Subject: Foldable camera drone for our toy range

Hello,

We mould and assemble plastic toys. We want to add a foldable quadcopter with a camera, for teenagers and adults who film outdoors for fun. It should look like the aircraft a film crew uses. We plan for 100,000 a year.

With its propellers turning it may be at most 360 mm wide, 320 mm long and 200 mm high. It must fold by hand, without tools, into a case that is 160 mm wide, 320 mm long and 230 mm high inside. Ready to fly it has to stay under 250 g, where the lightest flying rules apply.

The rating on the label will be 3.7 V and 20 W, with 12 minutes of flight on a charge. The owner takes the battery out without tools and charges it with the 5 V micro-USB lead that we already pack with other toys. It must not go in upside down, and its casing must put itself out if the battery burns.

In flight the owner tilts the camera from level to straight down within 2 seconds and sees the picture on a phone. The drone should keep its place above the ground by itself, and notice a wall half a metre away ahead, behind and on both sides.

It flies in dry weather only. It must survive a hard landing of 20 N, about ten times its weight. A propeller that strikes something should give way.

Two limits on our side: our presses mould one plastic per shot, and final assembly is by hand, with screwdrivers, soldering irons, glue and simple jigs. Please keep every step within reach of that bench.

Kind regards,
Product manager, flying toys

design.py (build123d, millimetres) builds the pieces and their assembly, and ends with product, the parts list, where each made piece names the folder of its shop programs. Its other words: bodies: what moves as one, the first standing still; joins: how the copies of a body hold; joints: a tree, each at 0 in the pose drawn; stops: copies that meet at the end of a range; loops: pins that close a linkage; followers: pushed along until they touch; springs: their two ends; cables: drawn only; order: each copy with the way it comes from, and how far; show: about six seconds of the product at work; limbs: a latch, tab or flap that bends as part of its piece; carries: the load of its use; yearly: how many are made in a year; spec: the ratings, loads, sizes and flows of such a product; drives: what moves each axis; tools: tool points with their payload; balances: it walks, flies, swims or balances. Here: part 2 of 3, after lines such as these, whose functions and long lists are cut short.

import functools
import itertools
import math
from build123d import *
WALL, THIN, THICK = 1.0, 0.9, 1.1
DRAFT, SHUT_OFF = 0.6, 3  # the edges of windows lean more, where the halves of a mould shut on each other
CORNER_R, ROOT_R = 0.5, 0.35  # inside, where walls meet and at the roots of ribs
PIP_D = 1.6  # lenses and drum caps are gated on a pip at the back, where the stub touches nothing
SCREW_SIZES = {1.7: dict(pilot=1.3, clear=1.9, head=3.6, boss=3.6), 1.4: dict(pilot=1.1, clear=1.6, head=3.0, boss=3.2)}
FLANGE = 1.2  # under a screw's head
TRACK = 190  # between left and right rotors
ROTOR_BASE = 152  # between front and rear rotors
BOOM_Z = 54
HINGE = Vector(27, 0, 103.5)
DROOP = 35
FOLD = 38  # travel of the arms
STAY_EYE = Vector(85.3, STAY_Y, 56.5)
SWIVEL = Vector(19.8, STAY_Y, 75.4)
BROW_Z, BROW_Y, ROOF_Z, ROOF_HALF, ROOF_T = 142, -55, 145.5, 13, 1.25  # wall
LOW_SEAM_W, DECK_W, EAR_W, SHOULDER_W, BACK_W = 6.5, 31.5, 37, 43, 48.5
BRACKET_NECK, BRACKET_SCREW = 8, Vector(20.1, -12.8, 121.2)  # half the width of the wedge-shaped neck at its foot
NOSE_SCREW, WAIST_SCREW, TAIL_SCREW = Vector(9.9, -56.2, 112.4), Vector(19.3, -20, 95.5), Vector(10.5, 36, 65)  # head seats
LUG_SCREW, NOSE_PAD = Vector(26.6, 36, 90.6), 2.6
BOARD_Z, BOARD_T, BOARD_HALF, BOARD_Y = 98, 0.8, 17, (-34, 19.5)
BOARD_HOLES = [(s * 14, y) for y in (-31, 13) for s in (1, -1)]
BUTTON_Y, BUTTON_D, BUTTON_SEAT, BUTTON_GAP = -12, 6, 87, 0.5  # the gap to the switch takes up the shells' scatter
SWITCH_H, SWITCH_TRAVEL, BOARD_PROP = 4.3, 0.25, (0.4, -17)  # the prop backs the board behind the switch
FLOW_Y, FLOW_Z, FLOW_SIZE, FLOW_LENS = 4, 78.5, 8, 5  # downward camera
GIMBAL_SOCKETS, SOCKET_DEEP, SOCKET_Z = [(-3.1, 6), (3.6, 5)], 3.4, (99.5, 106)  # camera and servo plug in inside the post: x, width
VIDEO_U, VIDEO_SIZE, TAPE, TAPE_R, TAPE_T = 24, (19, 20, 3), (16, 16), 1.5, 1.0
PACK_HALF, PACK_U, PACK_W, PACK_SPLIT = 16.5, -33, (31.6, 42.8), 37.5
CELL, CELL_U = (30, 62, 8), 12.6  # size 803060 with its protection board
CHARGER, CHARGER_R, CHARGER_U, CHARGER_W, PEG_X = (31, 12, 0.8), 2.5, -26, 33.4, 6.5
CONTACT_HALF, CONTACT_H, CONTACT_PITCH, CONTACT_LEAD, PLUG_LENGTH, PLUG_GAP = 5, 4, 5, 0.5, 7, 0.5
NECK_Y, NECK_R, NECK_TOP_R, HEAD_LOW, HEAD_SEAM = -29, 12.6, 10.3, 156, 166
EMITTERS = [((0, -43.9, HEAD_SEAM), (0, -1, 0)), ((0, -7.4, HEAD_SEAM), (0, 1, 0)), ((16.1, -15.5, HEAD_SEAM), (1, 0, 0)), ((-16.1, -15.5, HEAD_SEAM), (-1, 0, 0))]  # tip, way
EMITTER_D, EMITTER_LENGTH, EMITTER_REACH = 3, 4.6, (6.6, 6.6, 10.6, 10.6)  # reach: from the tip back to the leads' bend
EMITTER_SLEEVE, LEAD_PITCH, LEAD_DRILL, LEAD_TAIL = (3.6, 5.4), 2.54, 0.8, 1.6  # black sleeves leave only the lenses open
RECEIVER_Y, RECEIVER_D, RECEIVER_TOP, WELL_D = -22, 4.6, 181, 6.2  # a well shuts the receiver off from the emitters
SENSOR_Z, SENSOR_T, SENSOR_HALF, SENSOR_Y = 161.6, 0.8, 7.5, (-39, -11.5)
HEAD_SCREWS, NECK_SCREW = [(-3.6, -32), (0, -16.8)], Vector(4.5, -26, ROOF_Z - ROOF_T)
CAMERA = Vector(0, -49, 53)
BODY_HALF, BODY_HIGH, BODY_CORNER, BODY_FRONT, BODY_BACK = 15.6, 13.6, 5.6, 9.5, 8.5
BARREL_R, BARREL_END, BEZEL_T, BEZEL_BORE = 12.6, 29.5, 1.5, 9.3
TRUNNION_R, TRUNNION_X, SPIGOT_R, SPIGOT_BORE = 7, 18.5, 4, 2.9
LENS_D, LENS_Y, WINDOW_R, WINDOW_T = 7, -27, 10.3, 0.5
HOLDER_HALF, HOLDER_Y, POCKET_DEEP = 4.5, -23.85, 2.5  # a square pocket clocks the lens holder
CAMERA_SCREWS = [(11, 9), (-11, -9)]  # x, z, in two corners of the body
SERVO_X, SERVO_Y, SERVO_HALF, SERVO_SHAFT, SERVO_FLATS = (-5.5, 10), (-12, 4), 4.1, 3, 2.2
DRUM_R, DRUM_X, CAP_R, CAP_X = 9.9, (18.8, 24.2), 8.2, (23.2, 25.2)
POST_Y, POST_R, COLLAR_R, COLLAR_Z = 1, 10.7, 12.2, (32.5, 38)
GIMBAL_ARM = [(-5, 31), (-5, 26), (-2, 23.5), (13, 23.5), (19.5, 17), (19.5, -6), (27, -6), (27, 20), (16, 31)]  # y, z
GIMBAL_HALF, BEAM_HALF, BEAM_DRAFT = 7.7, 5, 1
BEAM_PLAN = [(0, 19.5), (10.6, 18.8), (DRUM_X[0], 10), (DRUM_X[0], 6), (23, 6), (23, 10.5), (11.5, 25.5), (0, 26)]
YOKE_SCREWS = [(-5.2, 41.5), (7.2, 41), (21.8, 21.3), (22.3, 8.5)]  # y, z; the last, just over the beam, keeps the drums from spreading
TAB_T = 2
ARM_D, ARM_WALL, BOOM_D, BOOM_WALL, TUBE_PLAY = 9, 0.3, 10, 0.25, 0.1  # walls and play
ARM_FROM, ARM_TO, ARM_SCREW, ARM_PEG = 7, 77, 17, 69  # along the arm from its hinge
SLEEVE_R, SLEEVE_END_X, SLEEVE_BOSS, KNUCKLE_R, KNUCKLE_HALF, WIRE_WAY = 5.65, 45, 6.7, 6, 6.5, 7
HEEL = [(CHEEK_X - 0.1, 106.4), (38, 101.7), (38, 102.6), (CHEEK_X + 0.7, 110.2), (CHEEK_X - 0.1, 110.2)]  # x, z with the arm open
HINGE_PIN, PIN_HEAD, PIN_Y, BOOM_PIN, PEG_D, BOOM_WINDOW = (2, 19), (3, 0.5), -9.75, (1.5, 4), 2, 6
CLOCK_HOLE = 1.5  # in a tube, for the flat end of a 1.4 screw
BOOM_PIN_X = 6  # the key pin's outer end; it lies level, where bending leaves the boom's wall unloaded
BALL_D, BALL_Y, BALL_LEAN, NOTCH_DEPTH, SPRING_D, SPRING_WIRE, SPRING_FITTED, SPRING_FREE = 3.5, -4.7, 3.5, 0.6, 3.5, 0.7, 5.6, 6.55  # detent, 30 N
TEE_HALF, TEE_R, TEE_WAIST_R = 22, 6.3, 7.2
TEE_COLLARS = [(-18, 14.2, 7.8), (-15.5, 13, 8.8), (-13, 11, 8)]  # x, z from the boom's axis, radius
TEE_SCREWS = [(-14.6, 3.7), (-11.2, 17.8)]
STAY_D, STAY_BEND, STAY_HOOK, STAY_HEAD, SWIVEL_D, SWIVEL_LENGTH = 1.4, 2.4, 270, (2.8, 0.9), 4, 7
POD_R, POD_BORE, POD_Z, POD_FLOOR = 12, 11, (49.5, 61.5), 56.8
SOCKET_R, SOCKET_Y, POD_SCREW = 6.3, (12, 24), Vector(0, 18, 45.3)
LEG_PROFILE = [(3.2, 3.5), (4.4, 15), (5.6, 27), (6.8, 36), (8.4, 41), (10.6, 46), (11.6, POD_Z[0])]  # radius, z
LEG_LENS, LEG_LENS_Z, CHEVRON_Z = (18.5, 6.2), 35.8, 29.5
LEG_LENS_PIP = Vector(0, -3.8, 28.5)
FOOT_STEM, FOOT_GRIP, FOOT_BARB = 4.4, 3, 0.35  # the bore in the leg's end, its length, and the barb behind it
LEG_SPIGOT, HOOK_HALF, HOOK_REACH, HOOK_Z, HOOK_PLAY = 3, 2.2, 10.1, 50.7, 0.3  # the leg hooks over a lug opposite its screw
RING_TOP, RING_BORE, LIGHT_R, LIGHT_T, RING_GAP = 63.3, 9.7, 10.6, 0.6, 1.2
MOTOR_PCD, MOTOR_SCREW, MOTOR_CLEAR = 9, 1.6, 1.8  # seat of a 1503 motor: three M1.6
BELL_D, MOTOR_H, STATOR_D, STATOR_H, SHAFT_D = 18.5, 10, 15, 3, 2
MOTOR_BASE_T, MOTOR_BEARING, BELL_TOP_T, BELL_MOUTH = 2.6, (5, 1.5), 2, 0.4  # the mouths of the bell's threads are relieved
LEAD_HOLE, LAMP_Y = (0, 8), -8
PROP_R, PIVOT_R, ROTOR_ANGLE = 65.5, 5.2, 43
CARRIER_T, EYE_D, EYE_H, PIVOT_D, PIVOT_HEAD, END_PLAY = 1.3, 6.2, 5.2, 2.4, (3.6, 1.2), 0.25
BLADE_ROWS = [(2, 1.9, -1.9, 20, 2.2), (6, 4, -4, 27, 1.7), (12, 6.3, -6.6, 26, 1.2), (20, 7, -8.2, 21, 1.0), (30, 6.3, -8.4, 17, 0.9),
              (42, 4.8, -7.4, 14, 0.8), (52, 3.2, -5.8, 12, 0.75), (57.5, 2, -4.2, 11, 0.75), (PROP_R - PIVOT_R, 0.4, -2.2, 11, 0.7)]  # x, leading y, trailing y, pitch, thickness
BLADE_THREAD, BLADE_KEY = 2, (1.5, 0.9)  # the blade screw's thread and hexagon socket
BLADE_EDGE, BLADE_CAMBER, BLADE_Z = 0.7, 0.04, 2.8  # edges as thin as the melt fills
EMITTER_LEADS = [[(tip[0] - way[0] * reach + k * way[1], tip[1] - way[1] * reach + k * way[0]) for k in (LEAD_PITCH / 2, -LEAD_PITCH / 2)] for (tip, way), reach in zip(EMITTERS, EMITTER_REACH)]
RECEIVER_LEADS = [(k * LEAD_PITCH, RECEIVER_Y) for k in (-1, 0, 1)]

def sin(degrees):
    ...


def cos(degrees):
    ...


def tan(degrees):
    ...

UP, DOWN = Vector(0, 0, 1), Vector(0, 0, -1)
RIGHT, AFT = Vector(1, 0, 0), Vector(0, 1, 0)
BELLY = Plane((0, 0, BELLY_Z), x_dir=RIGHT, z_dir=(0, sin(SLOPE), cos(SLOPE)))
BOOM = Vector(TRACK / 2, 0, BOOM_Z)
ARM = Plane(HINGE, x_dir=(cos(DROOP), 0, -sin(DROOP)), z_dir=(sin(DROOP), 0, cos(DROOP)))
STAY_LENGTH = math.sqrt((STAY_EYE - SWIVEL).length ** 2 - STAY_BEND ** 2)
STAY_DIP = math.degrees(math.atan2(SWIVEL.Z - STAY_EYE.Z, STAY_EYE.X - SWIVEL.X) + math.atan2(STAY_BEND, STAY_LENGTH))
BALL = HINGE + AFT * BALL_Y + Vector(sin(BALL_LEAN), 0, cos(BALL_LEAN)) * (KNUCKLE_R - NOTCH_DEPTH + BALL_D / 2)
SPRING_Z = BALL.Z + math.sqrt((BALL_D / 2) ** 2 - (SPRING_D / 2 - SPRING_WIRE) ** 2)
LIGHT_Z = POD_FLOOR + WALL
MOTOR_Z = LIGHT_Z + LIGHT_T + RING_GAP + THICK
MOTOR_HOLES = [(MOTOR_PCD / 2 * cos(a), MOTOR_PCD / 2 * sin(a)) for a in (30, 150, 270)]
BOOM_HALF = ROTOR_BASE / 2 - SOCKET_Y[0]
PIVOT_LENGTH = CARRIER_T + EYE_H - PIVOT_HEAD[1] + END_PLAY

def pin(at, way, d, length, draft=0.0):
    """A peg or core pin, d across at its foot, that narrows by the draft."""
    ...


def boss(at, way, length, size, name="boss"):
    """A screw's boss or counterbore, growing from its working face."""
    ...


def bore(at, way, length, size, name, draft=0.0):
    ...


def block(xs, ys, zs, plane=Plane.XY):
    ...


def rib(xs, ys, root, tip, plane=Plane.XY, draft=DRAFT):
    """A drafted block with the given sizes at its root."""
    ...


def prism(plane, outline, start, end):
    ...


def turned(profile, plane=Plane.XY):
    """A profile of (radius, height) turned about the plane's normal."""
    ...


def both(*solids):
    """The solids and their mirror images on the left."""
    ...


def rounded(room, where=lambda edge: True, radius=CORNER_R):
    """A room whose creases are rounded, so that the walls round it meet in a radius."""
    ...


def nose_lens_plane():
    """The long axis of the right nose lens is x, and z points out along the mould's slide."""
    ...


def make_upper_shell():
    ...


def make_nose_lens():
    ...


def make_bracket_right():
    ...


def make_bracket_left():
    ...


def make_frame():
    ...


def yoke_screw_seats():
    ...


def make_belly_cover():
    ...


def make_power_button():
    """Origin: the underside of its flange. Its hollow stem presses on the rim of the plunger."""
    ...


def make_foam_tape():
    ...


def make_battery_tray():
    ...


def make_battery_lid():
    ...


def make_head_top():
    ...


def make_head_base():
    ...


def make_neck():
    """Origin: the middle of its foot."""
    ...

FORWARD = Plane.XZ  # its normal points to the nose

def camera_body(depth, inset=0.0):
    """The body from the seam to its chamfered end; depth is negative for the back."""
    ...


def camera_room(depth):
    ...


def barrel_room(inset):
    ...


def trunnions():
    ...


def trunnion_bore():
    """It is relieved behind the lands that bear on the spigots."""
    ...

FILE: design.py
def make_camera_front():
    seat = BARREL_END - WINDOW_T
    with BuildPart() as front:
        add([camera_body(BODY_FRONT), *trunnions(), pin((0, 0, 0), -AFT, 2 * BARREL_R + 0.4, BARREL_END, DRAFT)])
        add([camera_room(BODY_FRONT), barrel_room(THIN), trunnion_bore()], mode=Mode.SUBTRACT)
        rim, half = -HOLDER_Y - POCKET_DEEP, HOLDER_HALF + 0.05
        add(rib((-half - THICK, half + THICK), (-half - THICK, half + THICK), -LENS_Y - 0.5, rim, FORWARD))
        add([rib((-half, half), (-half, half), rim, -HOLDER_Y + 0.05, FORWARD), rib((-half - 0.25, half + 0.25), (-half - 0.25, half + 0.25), rim, rim + 0.5, FORWARD, 30)], mode=Mode.SUBTRACT)
        steps = [(WINDOW_R - 1.3, seat), (WINDOW_R - 2.2, seat - 1.1), (WINDOW_R - 3.2, seat - 1.1), (WINDOW_R - 4.3, seat - 2.7), (WINDOW_R - 5, seat - 2.7), (LENS_D / 2 + 0.8, seat - 3.6), (LENS_D / 2 + 0.03, seat - 3.6)]
        add(turned([(0, BARREL_END), (WINDOW_R + 0.1, BARREL_END), (WINDOW_R + 0.1, seat), *steps, (LENS_D / 2 + 0.03, 20), (0, 20)], FORWARD), mode=Mode.SUBTRACT)  # stepped hood round the lens
        split(bisect_by=FORWARD)
        for x, z in CAMERA_SCREWS:
            web = rib((0, 3), (-1.5, 1.5), BODY_FRONT, 0, Plane((x, 0, z), x_dir=(x, 0, x), z_dir=-AFT))
            add([s & camera_body(BODY_FRONT, THIN / 2) for s in (boss((x, 0, z), -AFT, BODY_FRONT, 1.4), web)])
            add(bore((x, 0, z), -AFT, 5.4, 1.4, "pilot"), mode=Mode.SUBTRACT)
    return front.part


def make_camera_back():
    with BuildPart() as back:
        add([camera_body(-BODY_BACK), *trunnions()])
        add([camera_room(-BODY_BACK), trunnion_bore()], mode=Mode.SUBTRACT)
        split(bisect_by=FORWARD, keep=Keep.BOTTOM)
        root = 0.5 - BODY_BACK
        for x, z in CAMERA_SCREWS:
            add(pin((x, 0, z), AFT, 4.8, BODY_BACK, -DRAFT) & camera_body(-BODY_BACK, THIN / 2))
            add([boss((x, FLANGE, z), AFT, 10, 1.4, "head"), bore((x, 0, z), AFT, 2, 1.4, "clear")], mode=Mode.SUBTRACT)
        for x in (SERVO_X[0] + 2, SERVO_X[1] - 2):  # two forks that hold the servo
            add(rib((x - 0.6, x + 0.6), (-SERVO_HALF - 1.5, SERVO_HALF + 1.5), root, 1, FORWARD))
        add(rib((-10, 13), (-SERVO_HALF - 0.02, SERVO_HALF + 0.02), -SERVO_Y[1], 2, FORWARD, -DRAFT), mode=Mode.SUBTRACT)
    return back.part


def make_bezel():
    with BuildPart() as bezel:
        with BuildSketch(Plane.XZ):
            with BuildLine():
                Polyline((BEZEL_BORE, 0), (BARREL_R - 0.1, 0), (BARREL_R - 0.1, BEZEL_T - 0.4), (BARREL_R - 0.5, BEZEL_T), (BEZEL_BORE + 0.4, BEZEL_T), (BEZEL_BORE, BEZEL_T - 0.5), close=True)
            make_face()
        revolve(axis=Axis.Z)
    return bezel.part


def make_window():
    with BuildPart() as window:
        Cylinder(WINDOW_R, WINDOW_T, align=(Align.CENTER, Align.CENTER, Align.MIN))
    return window.part


# Yoke
def yoke_hull(inset=0.0, radius=0.0):
    """Post, gimbal arm, beam and drum of the right half; with an inset, the room in them, which is open towards the camera. The radius rounds its corners."""
    (low, high), wall = COLLAR_Z, inset * THICK / THIN  # the collar is hollow too
    post = turned([(0, low - 3.6 + inset), (8.6 - inset / 2, low - 3.2 + inset), (POST_R + 0.2 - inset, low - 0.3 + wall), (COLLAR_R - wall, low + wall), (COLLAR_R - wall, high - 0.3 - wall),
                   (POST_R - inset, high - wall), (POST_R - inset, 70), (0, 70)], Plane.XY.shift_origin((0, POST_Y, 0)))
    with BuildPart() as body:
        with BuildSketch(Plane.YZ):
            Polygon(*GIMBAL_ARM, align=None)
            if inset:
                offset(amount=-inset, kind=Kind.INTERSECTION)
        extrude(amount=GIMBAL_HALF - inset, taper=1.5, dir=RIGHT)
        if radius:
            fillet([e for e in body.edges() if (e @ 0.5).X > 1], radius)
        with BuildPart(mode=Mode.PRIVATE) as beam:
            outer = [(x - inset * k, y - inset * m) for (x, y), (k, m) in zip(BEAM_PLAN[4:], ((1, 0), (1, 0.35), (0.5, 1), (0, 1)))]
            add(prism(Plane.XY, ([(0, 6)] if inset else BEAM_PLAN[:4]) + outer, -9, 9))
            add(rib((0, 40), (inset - BEAM_HALF, BEAM_HALF - inset), 0, 30, Plane.YZ, BEAM_DRAFT), mode=Mode.INTERSECT)
            if radius:
                fillet([e for e in beam.edges() if (e @ 0.5).X > 1 and (e @ 0.5).Y > BEAM_PLAN[4][1] + 0.5], radius)
        drum = pin(RIGHT * (DRUM_X[0] - inset), RIGHT, 2 * (DRUM_R - inset), (CAP_X[0] if inset else DRUM_X[1]) - DRUM_X[0], 2)
        if radius:
            post = rounded(post, lambda e: e.geom_type == GeomType.CIRCLE and e.radius > POST_R, radius)
            drum = rounded(drum, lambda e: (e @ 0.5).X > DRUM_X[0], radius)
        add([post, beam.part, drum])
        if inset:
            add(rib((GIMBAL_ARM[0][0] + inset, 12), (26, 31), 0, GIMBAL_HALF - inset - 0.1, Plane.YZ, 1.5) & pin((0, POST_Y, 20), UP, 16.3, 20))  # from the post into the arm
        split(bisect_by=Plane.YZ)
    return body.part


def drum_dimple(length=3.0):
    return pin((21.6, -7.3, 5.6), -AFT, 1.8, length)


def yoke_half():
    with BuildPart() as half:
        add(yoke_hull())
        add(yoke_hull(THIN, CORNER_R), mode=Mode.SUBTRACT)
        split(bisect_by=Plane(BELLY.origin - CAMERA, z_dir=BELLY.z_dir + RIGHT * tan(DRAFT)), keep=Keep.BOTTOM)
        add([pin(RIGHT * CAP_X[0], RIGHT, 2 * CAP_R + 0.1, 3), drum_dimple()], mode=Mode.SUBTRACT)
        add([pin(RIGHT * (BODY_HALF - 1.5), RIGHT, 2 * SPIGOT_R - 0.05, CAP_X[0] - BODY_HALF + 1, -DRAFT), pin(RIGHT * DRUM_X[0], RIGHT, 2 * SPIGOT_R + 1.4, CAP_X[0] - DRUM_X[0] - 0.5, -DRAFT)])
        chamfer(half.edges().filter_by(GeomType.CIRCLE).filter_by(lambda e: abs(e.radius - SPIGOT_R + 0.025) < 0.001), 0.3)
    return half.part


def yoke_bosses(d):
    """Their faces lie on the belly cover's tabs, and the lower two on the other half."""
    faces = [Vector(TAB_T / 2 if k < 2 else 0, y, z) for k, (y, z) in enumerate(YOKE_SCREWS)]
    return faces, [pin(face, RIGHT, d, 12, -1) & yoke_hull(WALL / 2) for face in faces]


def make_yoke_right():
    faces, bosses = yoke_bosses(4.3)
    with BuildPart() as yoke:
        add([yoke_half(), *bosses])
        add([bore(face, RIGHT, 5.4, 1.7, "pilot", DRAFT) for face in faces], mode=Mode.SUBTRACT)
        add(pin(RIGHT * CAP_X[0], -RIGHT, 2 * SPIGOT_BORE, 5.5, DRAFT), mode=Mode.SUBTRACT)
        add(servo_shaft(0.04, CAP_X[0]), mode=Mode.SUBTRACT)
    return yoke.part


def make_yoke_left():
    faces, bosses = yoke_bosses(5.2)
    with BuildPart() as yoke:
        add([yoke_half(), *bosses])
        add([cut for face in faces for cut in (bore(face, RIGHT, 2, 1.7, "clear"), boss(face + RIGHT * FLANGE, RIGHT, 14, 1.7, "head"))], mode=Mode.SUBTRACT)
        add(pin(RIGHT * CAP_X[0], -RIGHT, 2 * SPIGOT_BORE, 12, DRAFT), mode=Mode.SUBTRACT)
        add(rib((0, 6.5), (-1.4, 1.4), 12, CAP_X[1], Plane.YZ), mode=Mode.SUBTRACT)  # the cable leaves the spigot here
        mirror(about=Plane.YZ, mode=Mode.REPLACE)
    return yoke.part


def make_drum_cap():
    """Origin: on its seat in the drum."""
    tall = CAP_X[1] - CAP_X[0]
    with BuildPart() as cap:
        with BuildSketch(Plane.XZ):
            with BuildLine():
                Polyline((CAP_R - WALL, 0), (CAP_R, 0), (CAP_R, tall - 0.7), (CAP_R - 0.7, tall), (0, tall), (0, 0), (PIP_D / 2, 0), (PIP_D / 2 + 0.1, tall - THICK),
                         (CAP_R - WALL - 0.2, tall - THICK), close=True)
            make_face()
        revolve(axis=Axis.Z)
    return cap.part


# Arms
def sleeve_end():
    """The sleeve's mouth is upright when the arm is open."""
    return Plane(((SLEEVE_END_X - HINGE.X) / cos(DROOP), 0, 0), z_dir=(cos(DROOP), 0, sin(DROOP)))


def sleeve_core():
    r = (ARM_D + TUBE_PLAY) / 2
    return turned([(0, -8), (WIRE_WAY / 2 - 0.15, -8), (WIRE_WAY / 2, ARM_FROM), (r - 0.03, ARM_FROM), (r + 0.15, 28), (0, 28)], Plane.YZ)


def sleeve_pilot(length=4.0):
    return bore((ARM_SCREW, 0, -ARM_D / 2 + 0.5), DOWN, length, 1.4, "pilot")


def make_root_sleeve():
    """Origin: on the hinge pin; x runs along the arm."""
    with BuildPart() as sleeve:
        add(pin((0, 0, 0), RIGHT, 2 * SLEEVE_R, 30))
        split(bisect_by=sleeve_end(), keep=Keep.BOTTOM)
        add([pin((0, 0, 0), way, 2 * KNUCKLE_R + 0.1, KNUCKLE_HALF, DRAFT) for way in (AFT, -AFT)])
        add(pin((ARM_SCREW, 0, -SLEEVE_BOSS), UP, 4.2, 3, -5))
        with BuildSketch(Plane.XZ):  # the heel, which stops the open arm against the bracket
            Polygon(*[(p.X, p.Z) for p in (ARM.to_local_coords(Vector(x, 0, z)) for x, z in HEEL)], align=None)
        extrude(amount=2.2, both=True, taper=DRAFT)
        with BuildSketch(Plane.XZ):  # the detent's notches, open and folded
            with PolarLocations(KNUCKLE_R - NOTCH_DEPTH + BALL_D / 2 + 0.1, 2, 90 + DROOP - BALL_LEAN, FOLD, endpoint=True):
                Circle(BALL_D / 2 + 0.1)
            Circle(HINGE_PIN[0] / 2 + 0.08)
        extrude(amount=8, both=True, mode=Mode.SUBTRACT)
        pockets = [turned([(2.2, 7), (2.3, 4.4), (4.2, 4.4), (4.3, 7)], Plane((0, 0, 0), z_dir=way)) for way in (AFT, -AFT)]
        add([sleeve_core(), sleeve_pilot(), *pockets], mode=Mode.SUBTRACT)
    return sleeve.part


def make_arm_tube():
    with BuildPart() as tube:
        with BuildSketch(Plane.YZ.offset(ARM_FROM)):
            Circle(ARM_D / 2)
            Circle(ARM_D / 2 - ARM_WALL, mode=Mode.SUBTRACT)
        extrude(amount=ARM_TO - ARM_FROM)
        add([pin((ARM_SCREW, 0, 0), DOWN, CLOCK_HOLE, 6), pin((ARM_PEG, -6, 0), AFT, PEG_D + 0.1, 12)], mode=Mode.SUBTRACT)  # for the sleeve's screw and the tee's pegs
    return tube.part


def make_boom():
    """With its pods it first rings above 250 Hz; the rotors reach 167 Hz."""
    with BuildPart() as boom:
        with BuildSketch(Plane.XZ):
            Circle(BOOM_D / 2)
            Circle(BOOM_D / 2 - BOOM_WALL, mode=Mode.SUBTRACT)
        extrude(amount=BOOM_HALF, both=True)
        add([pin((0, s * (ROTOR_BASE / 2 - POD_SCREW.Y), 0), DOWN, CLOCK_HOLE, 6) for s in (1, -1)], mode=Mode.SUBTRACT)  # the legs' screws clock the pods in these
        add([pin((0, 0, 0), RIGHT, BOOM_PIN[0], 6), pin((0, 0, 0), -ARM.x_dir, BOOM_WINDOW, 6)], mode=Mode.SUBTRACT)  # key pin, wire window
    return boom.part


def tee_half(bosses):
    """The half of a T-joint behind the arm. Origin: on the boom's axis."""
    arm = Plane(HINGE - BOOM, x_dir=AFT, z_dir=ARM.x_dir)
    along = Plane((0, 0, 0), x_dir=RIGHT, z_dir=AFT)
    eye, r = STAY_EYE - BOOM, (BOOM_D + TUBE_PLAY) / 2
    face = eye - AFT * (STAY_D / 2 + 0.1)
    with BuildPart() as half:
        add(turned([(0, 52), (SLEEVE_R, 52), (SLEEVE_R, 68), (TEE_WAIST_R - 0.4, 79), (TEE_WAIST_R - 1.6, 84), (0, 84)], arm))
        split(bisect_by=Plane.YZ.offset(TEE_COLLARS[0][0]))
        for x, z, radius in TEE_COLLARS:
            add(turned([(0, -0.8), (radius - 0.4, -0.55), (radius, -0.2), (radius, 0.2), (radius - 0.4, 0.55), (0, 0.8)], Plane((x, 0, z), z_dir=RIGHT)))
        add(turned([(0, 0), (TEE_WAIST_R, 0), (TEE_WAIST_R - 0.15, 7), (TEE_R + 0.15, 10), (TEE_R, TEE_HALF - 0.5), (TEE_R - 0.4, TEE_HALF), (0, TEE_HALF)], along))
        add([pin(face, -AFT, 4.2, face.Y, -DRAFT), pin(face, AFT, 2 * STAY_BEND - STAY_D - 0.2, STAY_D + 0.25)])  # spigot for the stay
        add(rib((4, 9), (-1.1, 1.1), 0, face.Y - 1, Plane((0, 0, 0), x_dir=(eye.X, 0, eye.Z), z_dir=AFT)))
        add([pin((x, 0, z), AFT, *bosses, DRAFT) for x, z in TEE_SCREWS])
        split(bisect_by=along)
        add([turned([(0, 0), (r + 0.2, 0), (r - 0.02, TEE_HALF - 0.3), (r + 0.28, TEE_HALF), (0, TEE_HALF)], along),
             turned([(0, 50), ((ARM_D + TUBE_PLAY) / 2, 50), ((ARM_D + TUBE_PLAY) / 2, ARM_TO), (3.8, ARM_TO + 0.1), (3.8, ARM_TO + 1), (5.2, ARM_TO + 1.1), (4.4, 83), (0, 83)], arm),
             turned([(0, 0), (TEE_WAIST_R - WALL, 0), (TEE_WAIST_R - THICK, 6.5), (r, 9.7), (0, 9.7)], along) - rib((0, 9), (-1.8, 1.8), 10, 0, along),  # relief beside the pin's rib
             pin((eye.X, 0, eye.Z), AFT, 2.4, face.Y - 5, DRAFT), pin((0, 0, 0), RIGHT, BOOM_PIN[0] + 0.05, BOOM_PIN_X + 0.05), bore(face + AFT * 2, -AFT, 6, 1.4, "pilot")], mode=Mode.SUBTRACT)
        add(pin(arm.origin + ARM.x_dir * ARM_PEG + AFT * 5, -AFT, PEG_D, 1.7))  # keys the arm tube
    return half.part


def make_tee_plain():
    with BuildPart() as tee:
        add(tee_half((3.6, 6)))
        add([bore((x, 0, z), AFT, 4.6, 1.4, "pilot") for x, z in TEE_SCREWS], mode=Mode.SUBTRACT)
    return tee.part


def make_tee_counterbored():
    with BuildPart() as tee:
        add(tee_half((3.6, 2.2)))
        add([cut for x, z in TEE_SCREWS for cut in (bore((x, 0, z), AFT, 3, 1.4, "clear"), boss((x, 2.2, z), AFT, 8, 1.4, "head"))], mode=Mode.SUBTRACT)
        mirror(about=Plane.XZ, mode=Mode.REPLACE)
    return tee.part


def make_stay():
    """Origin: in the swivel; x runs towards the eye."""
    with BuildPart() as stay:
        with BuildLine():
            Line((-SWIVEL_D / 2, 0), (STAY_LENGTH, 0))
            CenterArc((STAY_LENGTH, STAY_BEND), STAY_BEND, -90, STAY_HOOK)
        with BuildSketch(Plane.YZ.offset(-SWIVEL_D / 2)):
            Circle(STAY_D / 2)
        sweep()
        add(pin(RIGHT * -SWIVEL_D / 2, -RIGHT, *STAY_HEAD))
    return stay.part


def make_swivel():
    """A barrel along z with a fork for the stay."""
    with BuildPart() as swivel:
        add([pin((0, 0, 0), way, SWIVEL_D, SWIVEL_LENGTH / 2, DRAFT) for way in (UP, DOWN)])
        with BuildSketch(Plane.YZ):
            with Locations((0, 3)):
                SlotCenterToCenter(6, STAY_D + 0.2, rotation=90)
        extrude(amount=3, both=True, mode=Mode.SUBTRACT)
    return swivel.part


# Pods
SOCKET = Plane((0, 0, BOOM_Z), x_dir=RIGHT, z_dir=AFT)


def pod_core():
    r = (BOOM_D + TUBE_PLAY) / 2
    socket = turned([(0, SOCKET_Y[0]), (r - 0.02, SOCKET_Y[0]), (r + 0.1, SOCKET_Y[1] - 0.3), (r + 0.3, SOCKET_Y[1]), (0, SOCKET_Y[1])], SOCKET)
    return socket.fuse(pin((0, SOCKET_Y[0], BOOM_Z - 0.4), -AFT, BOOM_WINDOW, 2, DRAFT))  # the way for the leads and the lamp's plug


def hook_core():
    """Reaches down through the pod's floor to the top of the lug."""
    return rib((-HOOK_HALF - 0.6, HOOK_HALF + 0.6), (-12, LAMP_Y), LIGHT_Z, HOOK_Z, draft=SHUT_OFF) & pin(UP * LIGHT_Z, DOWN, 2 * POD_BORE - 0.04, 10, DRAFT)


def make_pod():
    low, high = POD_Z
    below = turned([(0, low - 3), (POD_BORE + 0.25, low - 3), (POD_BORE + 0.2, low), (POD_BORE, low + 0.3), (POD_BORE - 0.07, POD_FLOOR), (0, POD_FLOOR)])
    above = pin(UP * high, DOWN, 2 * (POD_R - 1.05), high - LIGHT_Z, 1)
    with BuildPart() as pod:
        add(turned([(0, low), (POD_R - 0.06, low), (POD_R, BOOM_Z), (POD_R - 0.1, high), (0, high)]))
        add(turned([(0, 10.5), (SOCKET_R + 0.3, 10.5), (SOCKET_R, 15), (SOCKET_R, SOCKET_Y[1]), (0, SOCKET_Y[1])], SOCKET))
        add(pin(POD_SCREW + UP * WALL, UP, 3.6, 3, -DRAFT))
        add([rounded(below, lambda e: (e @ 0.5).Z > BOOM_Z), rounded(above, lambda e: (e @ 0.5).Z < high - 1, CORNER_R / 2),  # the light board lies close to the upper corner
             pod_core(), bore(POD_SCREW, UP, 5, 1.4, "pilot")], mode=Mode.SUBTRACT)
        with BuildSketch(Plane.XY.offset(POD_FLOOR)):
            Circle(2)
            with Locations(*MOTOR_HOLES):
                Circle(MOTOR_CLEAR / 2)
            with Locations((0, LEAD_HOLE[1] - 0.7)):
                SlotOverall(11, 4)
            with Locations((0, LAMP_Y - 0.2)):
                SlotOverall(7, 3.4)
        extrude(amount=WALL, mode=Mode.SUBTRACT)
        add(rib((-HOOK_HALF, HOOK_HALF), (-POD_BORE - 0.4, -HOOK_REACH), POD_FLOOR, low + 0.15))  # the lug, and a pad up to the floor
        add(hook_core(), mode=Mode.SUBTRACT)
    return pod.part


def leg_hull(inset=0.0):
    points = [(r - inset * (1.15 if z > 38 else 1), z) for r, z in LEG_PROFILE]
    with BuildPart() as body:
        with BuildSketch(Plane.XZ):
            with BuildLine():
                Spline(*points)
                Polyline(points[-1], (0, points[-1][1]), (0, points[0][1]), points[0])
            make_face()
        revolve(axis=Axis.Z)
    return body.part


def leg_gusset(inset=0.0):
    """Flows from the leg up under the boom's socket."""
    return Solid.make_loft([Wire.make_circle(r - inset * 1.1, Plane((0, y, z))) for y, z, r in ((0, 33, 4.5), (9.5, POD_Z[0], 6))])


def leg_lens_slot(play=0.0, reach=14.0):
    with BuildPart() as slot:
        with BuildSketch(Plane.XZ):
            with Locations((0, LEG_LENS_Z)):
                SlotOverall(LEG_LENS[0] + play, LEG_LENS[1] + play, rotation=90)
        extrude(amount=reach)
    return slot.part


def hook_window(reach=13):
    return block((-HOOK_HALF - 0.3, HOOK_HALF + 0.3), (-reach, -9), (POD_Z[0], HOOK_Z + HOOK_PLAY))


def make_leg():
    top, spigot = POD_Z[0], POD_BORE - 0.18
    rim = top + LEG_SPIGOT
    with BuildPart() as leg:
        add([leg_hull(), leg_gusset(), turned([(0, top), (spigot, top), (spigot - 0.03, rim - 0.3), (spigot - 0.25, rim), (0, rim)])])
        with BuildSketch(Plane.XY.offset(POD_SCREW.Z)):  # the tab for its screw
            with Locations((0, POD_SCREW.Y - 4)):
                SlotCenterToCenter(8, 5.2, rotation=90)
        extrude(amount=top - POD_SCREW.Z, taper=-12)
        mouth = pin(UP * rim, DOWN, 2 * (spigot - 0.95), rim - LEG_PROFILE[0][1] - FOOT_GRIP, DRAFT)
        add([leg_hull(THIN) & mouth, mouth.split(Plane.XY.offset(top - 1.5)), leg_gusset(THIN), leg_lens_slot(0.06), hook_window()], mode=Mode.SUBTRACT)
        add([turned([(0, 9), (SOCKET_R + 0.45, 9), (SOCKET_R + 0.45, 10.3), (SOCKET_R + 0.15, 15), (SOCKET_R + 0.15, 26), (0, 26)], SOCKET), rib((-6.9, 6.9), (5, 14), rim + 0.5, top),
             pin(POD_SCREW + UP * WALL, UP, 3.9, 4, -DRAFT), bore(POD_SCREW, UP, 2, 1.4, "clear"), pin((0, 0, 0), UP, FOOT_STEM, 7)], mode=Mode.SUBTRACT)
    return leg.part


def make_leg_lens():
    with BuildPart() as lens:
        add(leg_hull(-0.2))
        add(leg_hull(WALL - 0.1), mode=Mode.SUBTRACT)
        add(leg_lens_slot(), mode=Mode.INTERSECT)
        arrow = [(-4, CHEVRON_Z + 1.6), (0, CHEVRON_Z), (4, CHEVRON_Z + 1.6)]
        add(prism(Plane.XZ, arrow + [(x, z + 0.6) for x, z in arrow[::-1]], 0, 14) - leg_hull(-0.05), mode=Mode.SUBTRACT)
        add(pin(LEG_LENS_PIP, -AFT, PIP_D, 1.5, -3))
    return lens.part


def make_foot():
    (r, z), stem = LEG_PROFILE[0], FOOT_STEM / 2
    barb = z + FOOT_GRIP
    with BuildPart() as foot:
        with BuildSketch(Plane.XZ):
            with BuildLine():
                Polyline((0, 0), (r - 1, 0), (r - 0.35, 0.6), (r, z), (stem, z), (stem, barb), (stem + FOOT_BARB, barb), (stem + FOOT_BARB, barb + 0.3), (stem - 0.2, barb + 1.2),
                         (1.15, barb + 1.2), (1.05, 1.8), (0, 1.8), close=True)
            make_face()
        revolve(axis=Axis.Z)
    return foot.part


def make_light_ring():
    rim, floor, fit = POD_Z[1], MOTOR_Z - THICK, POD_R - 1.15
    with BuildPart() as ring:
        with BuildSketch(Plane.XZ):
            with BuildLine():
                Polyline((POD_R - 0.8, RING_TOP), (RING_BORE + 0.1, RING_TOP), (RING_BORE, MOTOR_Z), (2, MOTOR_Z), (2, floor), (fit - 0.05, floor), (fit, rim), (POD_R, rim), (POD_R, RING_TOP - 0.8))
                RadiusArc((POD_R, RING_TOP - 0.8), (POD_R - 0.8, RING_TOP), -0.8)
            make_face()
        revolve(axis=Axis.Z)
        with Locations(*[(x, y, floor - RING_GAP / 2) for x, y in MOTOR_HOLES]):
            Cylinder(1.95, RING_GAP)
            Hole(MOTOR_CLEAR / 2, 3)
        with BuildSketch(Plane.XY.offset(floor)):  # air for the motor, and the way for its lead
            with PolarLocations(7.9, 2):
                SlotOverall(6.5, 3, rotation=90)
            with PolarLocations(LEAD_HOLE[1] + 0.1, 2, 90):
                SlotOverall(6.5, 2.6, rotation=90)
            with PolarLocations(4.9, 3, 90):
                Circle(1.3)
        extrude(amount=THICK, mode=Mode.SUBTRACT)
    return ring.part


# Propellers
def make_blade_carrier():
    with BuildPart() as carrier:
        with BuildSketch():
            SlotCenterToCenter(2 * PIVOT_R, EYE_D)
            Circle(BELL_D / 2 - 1.7)
            with PolarLocations(4.4, 2, 90):
                SlotOverall(5.5, 2.6, rotation=90, mode=Mode.SUBTRACT)  # air for the windings
        extrude(amount=CARRIER_T - 0.3)
        with PolarLocations(PIVOT_R, 2):
            Cylinder(2.3, CARRIER_T, align=(Align.CENTER, Align.CENTER, Align.MIN))
            Hole(PIVOT_D / 2 + 0.07, 3)
        Hole(SHAFT_D / 2 + 0.07, 3)
    return carrier.part


def blade_line(row, side):
    """Leading edge, crown and trailing edge of a section's upper (1) or lower (-1) face, or of its camber line (0)."""
    x, lead, trail, pitch, thick = row
    middle = (lead + trail) / 2
    return [Vector(x, y, BLADE_Z + y * tan(pitch) + lift) for y, lift in
            ((lead, side * BLADE_EDGE / 2), (middle, BLADE_CAMBER * (lead - trail) + side * thick / 2), (trail, side * BLADE_EDGE / 2))]

def blade():
    """It leads towards +y. Origin: under its eye."""
    with BuildPart() as body:
        sections = []
        for row in BLADE_ROWS:
            upper, lower = blade_line(row, 1), blade_line(row, -1)[::-1]
            sections.append(Face(Wire([Edge.make_spline(upper), Edge.make_line(upper[2], lower[0]), Edge.make_spline(lower), Edge.make_line(lower[2], upper[0])])))
        loft(sections)
        add(turned([(0, 0), (EYE_D / 2 - 0.1, 0), (EYE_D / 2, BLADE_Z), (EYE_D / 2 - 0.08, EYE_H - 0.3), (EYE_D / 2 - 0.4, EYE_H), (0, EYE_H)]))
        with Locations(UP * EYE_H):
            CounterBoreHole(PIVOT_D / 2 + 0.07, PIVOT_HEAD[0] / 2 + 0.15, PIVOT_HEAD[1], EYE_H)
    return body.part


def make_blade_anticlockwise():
    return blade()


def make_blade_clockwise():
    with BuildPart() as body:
        add(blade())
        mirror(about=Plane.XZ, mode=Mode.REPLACE)
    return body.part


def make_blade_screw():
    """A shoulder screw, M1.6. The shoulder passes through the carrier and seats on the bell; the origin is there."""
    top = PIVOT_LENGTH + PIVOT_HEAD[1]
    with BuildPart() as screw:
        add(turned([(0, -BLADE_THREAD), (MOTOR_SCREW / 2 - 0.15, -BLADE_THREAD), (MOTOR_SCREW / 2, 0.15 - BLADE_THREAD), (MOTOR_SCREW / 2, 0), (PIVOT_D / 2, 0), (PIVOT_D / 2, PIVOT_LENGTH),
                    (PIVOT_HEAD[0] / 2, PIVOT_LENGTH), (PIVOT_HEAD[0] / 2, top - 0.3), (PIVOT_HEAD[0] / 2 - 0.3, top), (0, top)]))
        with BuildSketch(Plane.XY.offset(top)):
            RegularPolygon(BLADE_KEY[0] / 2, 6, major_radius=False)
        extrude(amount=-BLADE_KEY[1], mode=Mode.SUBTRACT)
    return screw.part


def make_main_board():
    with BuildPart() as board:
        with BuildSketch():
            with Locations((0, sum(BOARD_Y) / 2)):
                RectangleRounded(2 * BOARD_HALF, BOARD_Y[1] - BOARD_Y[0], 2)
            with Locations(*BOARD_HOLES):
                Circle(SCREW_SIZES[1.7]["clear"] / 2, mode=Mode.SUBTRACT)
        extrude(amount=BOARD_T)
    return board.part


def make_light_board():
    with BuildPart() as board:
        with BuildSketch():
            Circle(LIGHT_R)
            Circle(2, mode=Mode.SUBTRACT)
            with Locations(*MOTOR_HOLES):
                Circle(MOTOR_CLEAR / 2, mode=Mode.SUBTRACT)
            with Locations(LEAD_HOLE):
                Circle(1.4, mode=Mode.SUBTRACT)
        extrude(amount=LIGHT_T)
    return board.part


def make_sensor_board():
    with BuildPart() as board:
        with BuildSketch():
            with Locations((0, sum(SENSOR_Y) / 2)):
                RectangleRounded(2 * SENSOR_HALF, SENSOR_Y[1] - SENSOR_Y[0], 2.5)
            with Locations(*HEAD_SCREWS):
                Circle(SCREW_SIZES[1.4]["clear"] / 2, mode=Mode.SUBTRACT)
            with Locations(*itertools.chain(*EMITTER_LEADS, RECEIVER_LEADS)):
                Circle(LEAD_DRILL / 2, mode=Mode.SUBTRACT)
        extrude(amount=SENSOR_T)
    return board.part


def make_charger_board():
    with BuildPart() as board:
        with BuildSketch():
            RectangleRounded(CHARGER[0], CHARGER[1], CHARGER_R)
        extrude(amount=CHARGER[2])
    return board.part


# Bought parts, modelled simply
def make_screw(d, length, head, tall, point=True):
    """A pan head with a cross recess; origin under the head."""
    tip = [(0.15, -length), (d / 2, 0.8 * d - length)] if point else [(d / 2 - 0.2, -length), (d / 2, 0.2 - length)]
    with BuildPart() as screw:
        add(turned([(0, -length), *tip, (d / 2, 0), (head / 2, 0), (head / 2, 0.5 * tall), (0.33 * head, tall), (0, tall)]))
        with BuildSketch(Plane.XY.offset(tall)):
            Rectangle(d, 0.25 * d)
            Rectangle(0.25 * d, d)
        extrude(amount=-0.6 * tall, mode=Mode.SUBTRACT)
    return screw.part


def make_tapping_screw(d, length):
    return make_screw(d, length, *{1.7: (3.2, 1.41), 1.4: (2.7, 1.16)}[d])


def make_hinge_pin():
    """Origin: under its head."""
    (d, length), (head, tall) = HINGE_PIN, PIN_HEAD
    with BuildPart() as hinge_pin:
        add(turned([(0, -length), (d / 2 - 0.3, -length), (d / 2, 0.6 - length), (d / 2, 0), (head / 2, 0), (head / 2, tall - 0.2), (head / 2 - 0.2, tall), (0, tall)]))
    return hinge_pin.part


def make_dowel(d, length):
    with BuildPart() as dowel:
        Cylinder(d / 2, length, align=(Align.CENTER, Align.CENTER, Align.MIN))
        chamfer(dowel.edges().filter_by(GeomType.CIRCLE), d / 10)
    return dowel.part


def make_detent_ball():
    with BuildPart() as ball:
        Sphere(BALL_D / 2)
    return ball.part


def make_detent_spring():
    with BuildPart() as spring:
        with BuildSketch():
            Circle(SPRING_D / 2)
            Circle(SPRING_D / 2 - SPRING_WIRE, mode=Mode.SUBTRACT)
        extrude(amount=SPRING_FITTED)
    return spring.part


def make_motor_base():
    with BuildPart() as base:
        with BuildSketch():
            Circle(6.4)
            with PolarLocations(6.6, 3, 90):
                Circle(2.4, mode=Mode.SUBTRACT)
            with Locations(*MOTOR_HOLES):
                Circle(MOTOR_SCREW / 2, mode=Mode.SUBTRACT)
        extrude(amount=MOTOR_BASE_T)
        Cylinder(3.1, MOTOR_H - BELL_TOP_T - 0.3, align=(Align.CENTER, Align.CENTER, Align.MIN))
        Hole(MOTOR_BEARING[0] / 2, 20)
    return base.part


def make_motor_bearing():
    with BuildPart() as bearing:
        with BuildSketch():
            Circle(MOTOR_BEARING[0] / 2)
            Circle(SHAFT_D / 2 + 0.02, mode=Mode.SUBTRACT)
        extrude(amount=MOTOR_BEARING[1])
    return bearing.part


def make_motor_stator():
    with BuildPart() as stator:
        with Locations((0, 0, 5.3)):
            Cylinder(STATOR_D / 2, STATOR_H)
            Cylinder(STATOR_D / 2 - 0.9, STATOR_H + 1.8)  # the coils
            Hole(3.1, 10)
            with PolarLocations(6, 9):
                Box(4, 0.7, 8, mode=Mode.SUBTRACT)
    return stator.part


def make_motor_bell():
    skirt, r = 2.3, BELL_D / 2
    with BuildPart() as bell:
        add(turned([(0, -0.2), (SHAFT_D / 2, -0.2), (SHAFT_D / 2, 0.3), (1.8, 0.3), (1.8, 0.7), (SHAFT_D / 2, 0.7), (SHAFT_D / 2, MOTOR_H - BELL_TOP_T), (r - 0.6, MOTOR_H - BELL_TOP_T), (r - 0.6, skirt), (r, skirt),
                    (r, MOTOR_H - 0.5), (r - 0.5, MOTOR_H), (SHAFT_D / 2, MOTOR_H), (SHAFT_D / 2, MOTOR_H + 4.5), (0, MOTOR_H + 4.5)]))
        with BuildSketch(Plane.XY.offset(5.3 - STATOR_H / 2)):  # twelve magnets
            with PolarLocations(STATOR_D / 2 + 0.75, 12):
                Rectangle(1.0, 3.2)
        extrude(amount=STATOR_H)
        with BuildSketch(Plane.XY.offset(MOTOR_H)):
            with PolarLocations(PIVOT_R, 2):
                Circle(MOTOR_SCREW / 2)
            with PolarLocations(5, 2, 90):
                SlotOverall(7.5, 3.8, rotation=90)
        extrude(amount=-BELL_TOP_T, mode=Mode.SUBTRACT)
        add([pin((s * PIVOT_R, 0, MOTOR_H), DOWN, MOTOR_SCREW + 0.1, BELL_MOUTH) for s in (1, -1)], mode=Mode.SUBTRACT)
    return bell.part


def servo_shaft(play=0.0, end=17.2):
    """The servo's output, 3 mm with two flats."""
    return pin(RIGHT * SERVO_X[1], RIGHT, SERVO_SHAFT + play, end - SERVO_X[1]) & block((0, 30), (-3, 3), (-(SERVO_FLATS + play) / 2, (SERVO_FLATS + play) / 2))


def make_servo_case():
    with BuildPart() as case:
        add(block(SERVO_X, SERVO_Y, (-SERVO_HALF, SERVO_HALF)))
        fillet(case.edges().filter_by(Axis.X), 0.6)
        add([pin(RIGHT * SERVO_X[1], RIGHT, 7, 2.8), pin((SERVO_X[1], -4.4, 0), RIGHT, 4, 2.8)])
        add(pin(RIGHT * (SERVO_X[1] - 1.2), RIGHT, SERVO_SHAFT + 0.1, 5), mode=Mode.SUBTRACT)
    return case.part


def make_servo_output():
    with BuildPart() as output:
        add([servo_shaft(), pin(RIGHT * (SERVO_X[1] - 1.1), RIGHT, SERVO_SHAFT, 4.9)])
    return output.part


def make_front_camera():
    """An M7 lens in its holder on a 14 mm board; origin on the lens's face."""
    with BuildPart() as module:
        add([pin((0, 0, 0), DOWN, LENS_D, HOLDER_Y - LENS_Y), block((-HOLDER_HALF, HOLDER_HALF), (-HOLDER_HALF, HOLDER_HALF), (-9, LENS_Y - HOLDER_Y)), block((-7, 7), (-7, 7), (-10, -9))])
        add(turned([(0, -0.3), (1.2, -0.7), (2.6, 0), (0, 0)]), mode=Mode.SUBTRACT)
    return module.part


def make_downward_camera():
    with BuildPart() as module:
        add([block((-FLOW_SIZE / 2, FLOW_SIZE / 2), (-FLOW_SIZE / 2, FLOW_SIZE / 2), (0, 3.5)), pin((0, 0, 0), DOWN, FLOW_LENS, 3.5)])
        add(turned([(0, -3.2), (0.8, -3), (1.8, -3.5), (0, -3.5)]), mode=Mode.SUBTRACT)
    return module.part


def make_video_module():
    x, y, z = VIDEO_SIZE
    with BuildPart() as module:
        add([block((-x / 2, x / 2), (-y / 2, y / 2), (0, 0.8)), block((1 - x / 2, x / 2 - 1), (5 - y / 2, y / 2 - 1), (0.8, z - 0.5))])
        add([block((k - 2.5, k + 2.5), (0.3 - y / 2, 3.8 - y / 2), (0.8, z)) for k in (-6, 0, 6)])  # sockets for two cameras and the main board
    return module.part


def make_cell():
    with BuildPart() as cell:
        Box(*CELL, align=(Align.CENTER, Align.CENTER, Align.MIN))
        fillet(cell.edges().filter_by(Axis.Y), 2)
    return cell.part


def contact_blades(play=0.0):
    """Their tips are bevelled."""
    x, tip = CONTACT_PITCH / 2, 4.5 + 5 * play
    outline = [(x - 0.3, -1), (x + 0.3, -1), (x + 0.3, tip - 0.6), (x + 0.1, tip), (x - 0.1, tip), (x - 0.3, tip - 0.6)]
    return both(prism(Plane.XY, outline, CONTACT_H / 2 - 1.2 - play, CONTACT_H / 2 + 1.2 + play))


def make_battery_socket():
    """Origin: the foot of its mouth, on the board."""
    x, z = CONTACT_PITCH / 2, CONTACT_H / 2
    with BuildPart() as socket:
        add(block((-CONTACT_HALF, CONTACT_HALF), (0, 7), (0, CONTACT_H)))
        funnel = rib((x - 0.3 - CONTACT_LEAD, x + 0.3 + CONTACT_LEAD), (z - 1.35 - CONTACT_LEAD, z + 1.35 + CONTACT_LEAD), 0, -1, Plane.XZ, 30)
        add([*contact_blades(0.15), *both(funnel)], mode=Mode.SUBTRACT)
    return socket.part


def make_battery_plug():
    """It has the origin of the socket that it meets."""
    with BuildPart() as plug:
        add([block((-CONTACT_HALF - 1, CONTACT_HALF + 1), (-PLUG_GAP - PLUG_LENGTH, -PLUG_GAP), (DECK_W - CHARGER_W - CHARGER[2], CONTACT_H)), *contact_blades()])
    return plug.part


def make_gimbal_socket(width):
    """A keyed socket on a lead, open downward; origin under its flange."""
    half, deep, low = width / 2, SOCKET_DEEP / 2, SOCKET_Z[0] - SOCKET_Z[1]
    with BuildPart() as socket:
        add([block((-half, half), (-deep, deep), (low, 0)), block((-half, half), (-deep - 0.7, deep + 0.7), (0, 0.6))])
        add([block((0.4 - half, half - 0.4), (0.4 - deep, deep - 0.9), (low, low + 3)), block((-0.8, 0.8), (0, deep - 0.4), (low, low + 3))], mode=Mode.SUBTRACT)
    return socket.part


def make_switch_body():
    with BuildPart() as body:
        add([block((-3, 3), (-3, 3), (0, 3.5)), *both(*(block((3, 4.5), (y - 0.35, y + 0.35), (0, 0.3)) for y in (-2.25, 2.25)))])
        add(pin(UP * (SWITCH_H - 1.6 - SWITCH_TRAVEL), UP, 3.7, 2), mode=Mode.SUBTRACT)
    return body.part


def make_switch_plunger():
    with BuildPart() as plunger:
        add(pin(UP * SWITCH_H, DOWN, 3.5, 1.6))
        chamfer(plunger.faces().sort_by(Axis.Z)[-1].edges(), 0.15)
    return plunger.part


def make_emitter(reach):
    """A 3 mm infrared diode in a black sleeve. It looks along x, its leads bent down through the board; origin at its tip."""
    r, drop = EMITTER_D / 2, HEAD_SEAM - SENSOR_Z - SENSOR_T + LEAD_TAIL
    with BuildPart() as emitter:
        add(pin((0, 0, 0), -RIGHT, *EMITTER_SLEEVE))
        add(pin((0, 0, 0), -RIGHT, EMITTER_D + 0.1, r), mode=Mode.SUBTRACT)
        with Locations((-r, 0, 0)):
            Sphere(r)
        for y in (-LEAD_PITCH / 2, LEAD_PITCH / 2):
            add(prism(Plane.XZ, [(-3, 0.2), (-reach - 0.2, 0.2), (-reach - 0.2, -drop), (0.2 - reach, -drop), (0.2 - reach, -0.2), (-3, -0.2)], y - 0.2, y + 0.2))
    return emitter.part


def make_receiver():
    """A domed infrared receiver on three leads, which spread to the board's pitch; origin on the board."""
    r, top = RECEIVER_D / 2, RECEIVER_TOP - SENSOR_Z - SENSOR_T
    with BuildPart() as receiver:
        with Locations((0, 0, top - r)):
            Sphere(r)
        add(pin(UP * (top - r), DOWN, RECEIVER_D, 5))
        for x, _ in RECEIVER_LEADS:
            line = [(x, -LEAD_TAIL), (x, 2), (0.6 * x, 4), (0.6 * x, top - 6)]
            add(prism(Plane.XZ, [(a - 0.2, z) for a, z in line] + [(a + 0.2, z) for a, z in line[::-1]], -0.2, 0.2))
    return receiver.part


# Where the copies stand. 1 is left and 2 right; the rotors count front left, front right, rear left, rear right.
def along(at, way):
    """A place whose z points the given way; a screw's head faces it."""
    return Plane(Vector(at), z_dir=way).location


def left_right(at):
    return [Vector(-at.X, at.Y, at.Z), Vector(at)]


SIDES = [Rot(0, 0, 180), Location()]
ROTORS = [Vector(x * TRACK / 2, y * ROTOR_BASE / 2, 0) for y in (-1, 1) for x in (-1, 1)]
HANDS = [1, -1, -1, 1]  # 1 turns anticlockwise, seen from above
PODS = [Pos(at) * Rot(0, 0, 0 if at.Y < 0 else 180) for at in ROTORS]
MOTORS = [pod * Pos(0, 0, MOTOR_Z) for pod in PODS]
BELLS = [Pos(at + UP * MOTOR_Z) * Rot(0, 0, hand * ROTOR_ANGLE) for at, hand in zip(ROTORS, HANDS)]
PIVOTS = [[bell * Rot(0, 0, a) * Pos(PIVOT_R, 0, MOTOR_H) for a in (0, 180)] for bell in BELLS]
BLADES = {hand: [p * Pos(0, 0, CARRIER_T + END_PLAY / 2) for pair, h in zip(PIVOTS, HANDS) if h == hand for p in pair] for hand in (1, -1)}
ARMS = [side * ARM.location for side in SIDES]
BOOMS = [side * Pos(BOOM) for side in SIDES]
STAY_WAYS = left_right(Vector(cos(STAY_DIP), 0, -sin(STAY_DIP)))
STAYS = [Plane(at, x_dir=way, z_dir=AFT * -math.copysign(1, at.X)).location for at, way in zip(left_right(SWIVEL), STAY_WAYS)]
SWIVELS = [Plane(at, x_dir=way, z_dir=AFT).location for at, way in zip(left_right(SWIVEL), STAY_WAYS)]
STAY_SEAT = STAY_EYE + AFT * (STAY_D / 2 + 0.15)
NOSE_LENSES = [Plane(left_right(nose_lens_plane().origin)[0], x_dir=nose_lens_plane().x_dir, z_dir=-RIGHT).location, nose_lens_plane().location]
CONTACTS = BELLY.location * Pos(0, PACK_U, CHARGER_W + CHARGER[2])
GIMBAL_SEATS = [Pos(x, CAMERA.Y + POST_Y, SOCKET_Z[1]) for x, _ in GIMBAL_SOCKETS]
SWITCH = Pos(0, BUTTON_Y, BOARD_Z) * Rot(180, 0, 0)
SENSOR_TOP = SENSOR_Z + SENSOR_T
SHELL_SCREWS = [along(at, DOWN) for seat in (LUG_SCREW, WAIST_SCREW, TAIL_SCREW, NECK_SCREW) for at in left_right(seat)]
YOKE_SEATS = [along(seat - RIGHT * (FLANGE + (TAB_T / 2 if k < 2 else 0)), -RIGHT) for k, seat in enumerate(yoke_screw_seats())]
SMALL_SCREWS = [*(boom * along((x, -2.2, z), -AFT) for boom in BOOMS for x, z in TEE_SCREWS),
                *(along((x, y, SENSOR_Z - WALL), DOWN) for x, y in HEAD_SCREWS), *(along(CAMERA + Vector(x, FLANGE, z), AFT) for x, z in CAMERA_SCREWS)]

if __name__ == "__main__":
    pod, leg, leg_lens, foot, ring, light = make_pod(), make_leg(), make_leg_lens(), make_foot(), make_light_ring(), make_light_board()
    base, bearing, stator, bell = make_motor_base(), make_motor_bearing(), make_motor_stator(), make_motor_bell()
    carrier, anticlockwise, clockwise, blade_screw = make_blade_carrier(), make_blade_anticlockwise(), make_blade_clockwise(), make_blade_screw()
    sleeve, tube, boom, plain, counterbored = make_root_sleeve(), make_arm_tube(), make_boom(), make_tee_plain(), make_tee_counterbored()
    stay, swivel, ball, spring, nose_lens, cap = make_stay(), make_swivel(), make_detent_ball(), make_detent_spring(), make_nose_lens(), make_drum_cap()
    hinge_pin, boom_pin, end_emitter, side_emitter = make_hinge_pin(), make_dowel(*BOOM_PIN), make_emitter(EMITTER_REACH[0]), make_emitter(EMITTER_REACH[2])
    shell_screw, long_screw, board_screw = make_tapping_screw(1.7, 6), make_tapping_screw(1.7, 8), make_tapping_screw(1.7, 5)
    small_screw, leg_screw, sleeve_screw = make_tapping_screw(1.4, 6), make_screw(1.4, 4, 2.7, 1.0, point=False), make_screw(1.4, 2.5, 2.5, 0.6, point=False)
    motor_screw, stay_screw = make_screw(MOTOR_SCREW, 6, 4.2, 0.8, point=False), make_screw(1.4, 4, 4.5, 1.0)
    assembly = Compound(children=[
        Location() * make_frame(),  # Frame-1
        Location() * make_upper_shell(),  # Upper shell-1
        Location() * make_belly_cover(),  # Belly cover-1
        Location() * make_bracket_left(),  # Left hinge bracket-1
        Location() * make_bracket_right(),  # Right hinge bracket-1
        *[place * nose_lens for place in NOSE_LENSES],  # Nose lens
        Pos(0, 0, BOARD_Z) * make_main_board(),  # Main board-1
        SWITCH * make_switch_body(),  # Power switch-1
        SWITCH * make_switch_plunger(),  # Switch plunger-1
        Pos(0, BUTTON_Y, BUTTON_SEAT) * make_power_button(),  # Power button-1
        Pos(0, FLOW_Y, FLOW_Z) * make_downward_camera(),  # Downward camera-1
        BELLY.location * Pos(0, VIDEO_U, THIN) * make_foam_tape(),  # Foam tape-1
        BELLY.location * Pos(0, VIDEO_U, THIN + TAPE_T) * make_video_module(),  # Video module-1
        GIMBAL_SEATS[0] * make_gimbal_socket(GIMBAL_SOCKETS[0][1]),  # Camera socket-1
        GIMBAL_SEATS[1] * make_gimbal_socket(GIMBAL_SOCKETS[1][1]),  # Servo socket-1
        CONTACTS * make_battery_plug(),  # Battery plug-1
        BELLY.location * make_battery_tray(),  # Battery tray-1
        BELLY.location * make_battery_lid(),  # Battery lid-1
        BELLY.location * Pos(0, CELL_U, PACK_W[0] + THIN) * make_cell(),  # Cell-1
        BELLY.location * Pos(0, CHARGER_U, CHARGER_W) * make_charger_board(),  # Charger board-1
        CONTACTS * make_battery_socket(),  # Battery socket-1
        Pos(0, NECK_Y, ROOF_Z) * make_neck(),  # Neck-1
        Location() * make_head_base(),  # Head base-1
        Location() * make_head_top(),  # Head top-1
        Pos(0, 0, SENSOR_Z) * make_sensor_board(),  # Sensor board-1
        *[Plane(tip, x_dir=way, z_dir=UP).location * end_emitter for tip, way in EMITTERS[:2]],  # End emitter
        *[Plane(tip, x_dir=way, z_dir=UP).location * side_emitter for tip, way in EMITTERS[2:]],  # Side emitter
        Pos(0, RECEIVER_Y, SENSOR_TOP) * make_receiver(),  # Infrared receiver-1
        Pos(CAMERA) * make_yoke_left(),  # Yoke left-1
        Pos(CAMERA) * make_yoke_right(),  # Yoke right-1
        *[along(CAMERA + way * CAP_X[0], way) * cap for way in (-RIGHT, RIGHT)],  # Drum cap
        Pos(CAMERA) * make_camera_front(),  # Camera front-1
        Pos(CAMERA) * make_camera_back(),  # Camera back-1
        along(CAMERA - AFT * BARREL_END, -AFT) * make_bezel(),  # Bezel-1
        along(CAMERA - AFT * (BARREL_END - WINDOW_T), -AFT) * make_window(),  # Window-1
        Pos(CAMERA + AFT * LENS_Y) * Rot(90, 0, 0) * make_front_camera(),  # Front camera-1
        Pos(CAMERA) * make_servo_case(),  # Tilt servo-1
        Pos(CAMERA) * make_servo_output(),  # Tilt servo output-1
        *[along(at + AFT * PIN_Y, -AFT) * hinge_pin for at in left_right(HINGE)],  # Hinge pin
        *[Pos(at) * ball for at in left_right(BALL)],  # Detent ball
        *[Pos(at.X, at.Y, SPRING_Z) * spring for at in left_right(BALL)],  # Detent spring
        *[place * sleeve for place in ARMS],  # Root sleeve
        *[place * tube for place in ARMS],  # Arm tube
        *[place * boom for place in BOOMS],  # Boom
        *[place * along(RIGHT * BOOM_PIN_X, -RIGHT) * boom_pin for place in BOOMS],  # Boom pin
        *[place * plain for place in BOOMS],  # Tee plain half
        *[place * counterbored for place in BOOMS],  # Tee counterbored half
        *[place * stay for place in STAYS],  # Stay
        *[place * swivel for place in SWIVELS],  # Swivel
        *[place * pod for place in PODS],  # Pod
        *[place * leg for place in PODS],  # Leg
        *[place * leg_lens for place in PODS],  # Leg lens
        *[place * foot for place in PODS],  # Foot
        *[place * ring for place in PODS],  # Light ring
        *[place * Pos(0, 0, LIGHT_Z) * light for place in PODS],  # Light board
        *[place * base for place in MOTORS],  # Motor base
        *[place * Pos(0, 0, z) * bearing for place in MOTORS for z in (0.8, 6.2)],  # Motor bearing
        *[place * stator for place in MOTORS],  # Motor stator
        *[place * bell for place in BELLS],  # Motor bell
        *[place * Pos(0, 0, MOTOR_H) * carrier for place in BELLS],  # Blade carrier
        *[place * anticlockwise for place in BLADES[1]],  # Blade anticlockwise
        *[place * clockwise for place in BLADES[-1]],  # Blade clockwise
        *[place * blade_screw for pair in PIVOTS for place in pair],  # Blade screw
        *[place * along((x, y, POD_FLOOR), DOWN) * motor_screw for place in PODS for x, y in MOTOR_HOLES],  # Motor screw
        *[place * shell_screw for place in SHELL_SCREWS + YOKE_SEATS[2:] + [Pos(at) for at in left_right(BRACKET_SCREW)]],  # Shell screw
        *[place * long_screw for place in [along(at, DOWN) for at in left_right(NOSE_SCREW)] + YOKE_SEATS[:2]],  # Long screw
        *[along((x, y, BOARD_Z), DOWN) * board_screw for x, y in BOARD_HOLES],  # Board screw
        *[place * small_screw for place in SMALL_SCREWS],  # Small screw
        *[place * along(POD_SCREW, DOWN) * leg_screw for place in PODS],  # Leg screw
        *[place * along((ARM_SCREW, 0, -SLEEVE_BOSS), DOWN) * sleeve_screw for place in ARMS],  # Sleeve screw
        *[along(at, AFT) * stay_screw for at in left_right(STAY_SEAT)],  # Stay screw
    ])


def xyz(v):
    return [round(c, 4) for c in Vector(v)]


def copies(name, *numbers):
    return [f"{name}-{n}" for n in numbers]


def made(folder, material, finish, **more):
    return {"folder": folder, "material": material, "finish": finish, **more}


def bought(name, material, finish, grams, **more):
    return {"bought": name, "material": material, "finish": finish, "grams": grams, **more}


def tapped(d, pitch, places, start, end):
    return [{"male": False, "d": d, "pitch": pitch, "from": [x, y, start], "to": [x, y, end]} for x, y in places]


def screwed(d, pitch, length):
    return [{"male": True, "d": d, "pitch": pitch, "from": [0, 0, 0], "to": [0, 0, -length]}]


def put(names, way=None, travel=15, **more):
    step = {"put": [names] if isinstance(names, str) else names, **more}
    return {**step, "from": xyz(way), "travel": travel} if way is not None else step


GREY, BLACK = "#66676a plastic", "#232325 plastic"
MOTOR = "brushless outrunner motor 1503, 3600 KV, 3.7 V, 5 A peak, shaft 2"
SERVO = "micro servo 2 g, 3.7 V, plastic gears 250:1, potentiometer, 0.025 N m"
TACT = "tactile switch 6 x 6 x 4.3, surface mount, 1.6 N"
EMITTER = "infrared emitter 3 mm in a black sleeve, 940 nm, 20 mA"
SIDE_NAMES = ["left", "right"]
ROTOR_NAMES = ["front left", "front right", "rear left", "rear right"]
BLADE_NAMES = [copies("Blade anticlockwise", 1, 2), copies("Blade clockwise", 1, 2), copies("Blade clockwise", 3, 4), copies("Blade anticlockwise", 3, 4)]
OUTWARD = [-1, 1]

pieces = {
    "Frame": made("frame", "ABS", GREY), "Upper shell": made("upper_shell", "ABS", GREY), "Belly cover": made("belly_cover", "ABS", "#48494c plastic"),
    "Left hinge bracket": made("bracket_left", "ABS", BLACK), "Right hinge bracket": made("bracket_right", "ABS", BLACK),
    "Nose lens": made("nose_lens", "PC", "white plastic"), "Power button": made("power_button", "ABS", BLACK), "Foam tape": made("foam_tape", "foam", "black foam"),
    "Battery tray": made("battery_tray", "ABS V0", GREY), "Battery lid": made("battery_lid", "ABS V0", GREY),
    "Neck": made("neck", "ABS", BLACK), "Head base": made("head_base", "ABS", "#3c3d40 plastic"), "Head top": made("head_top", "ABS", "#3c3d40 plastic"),
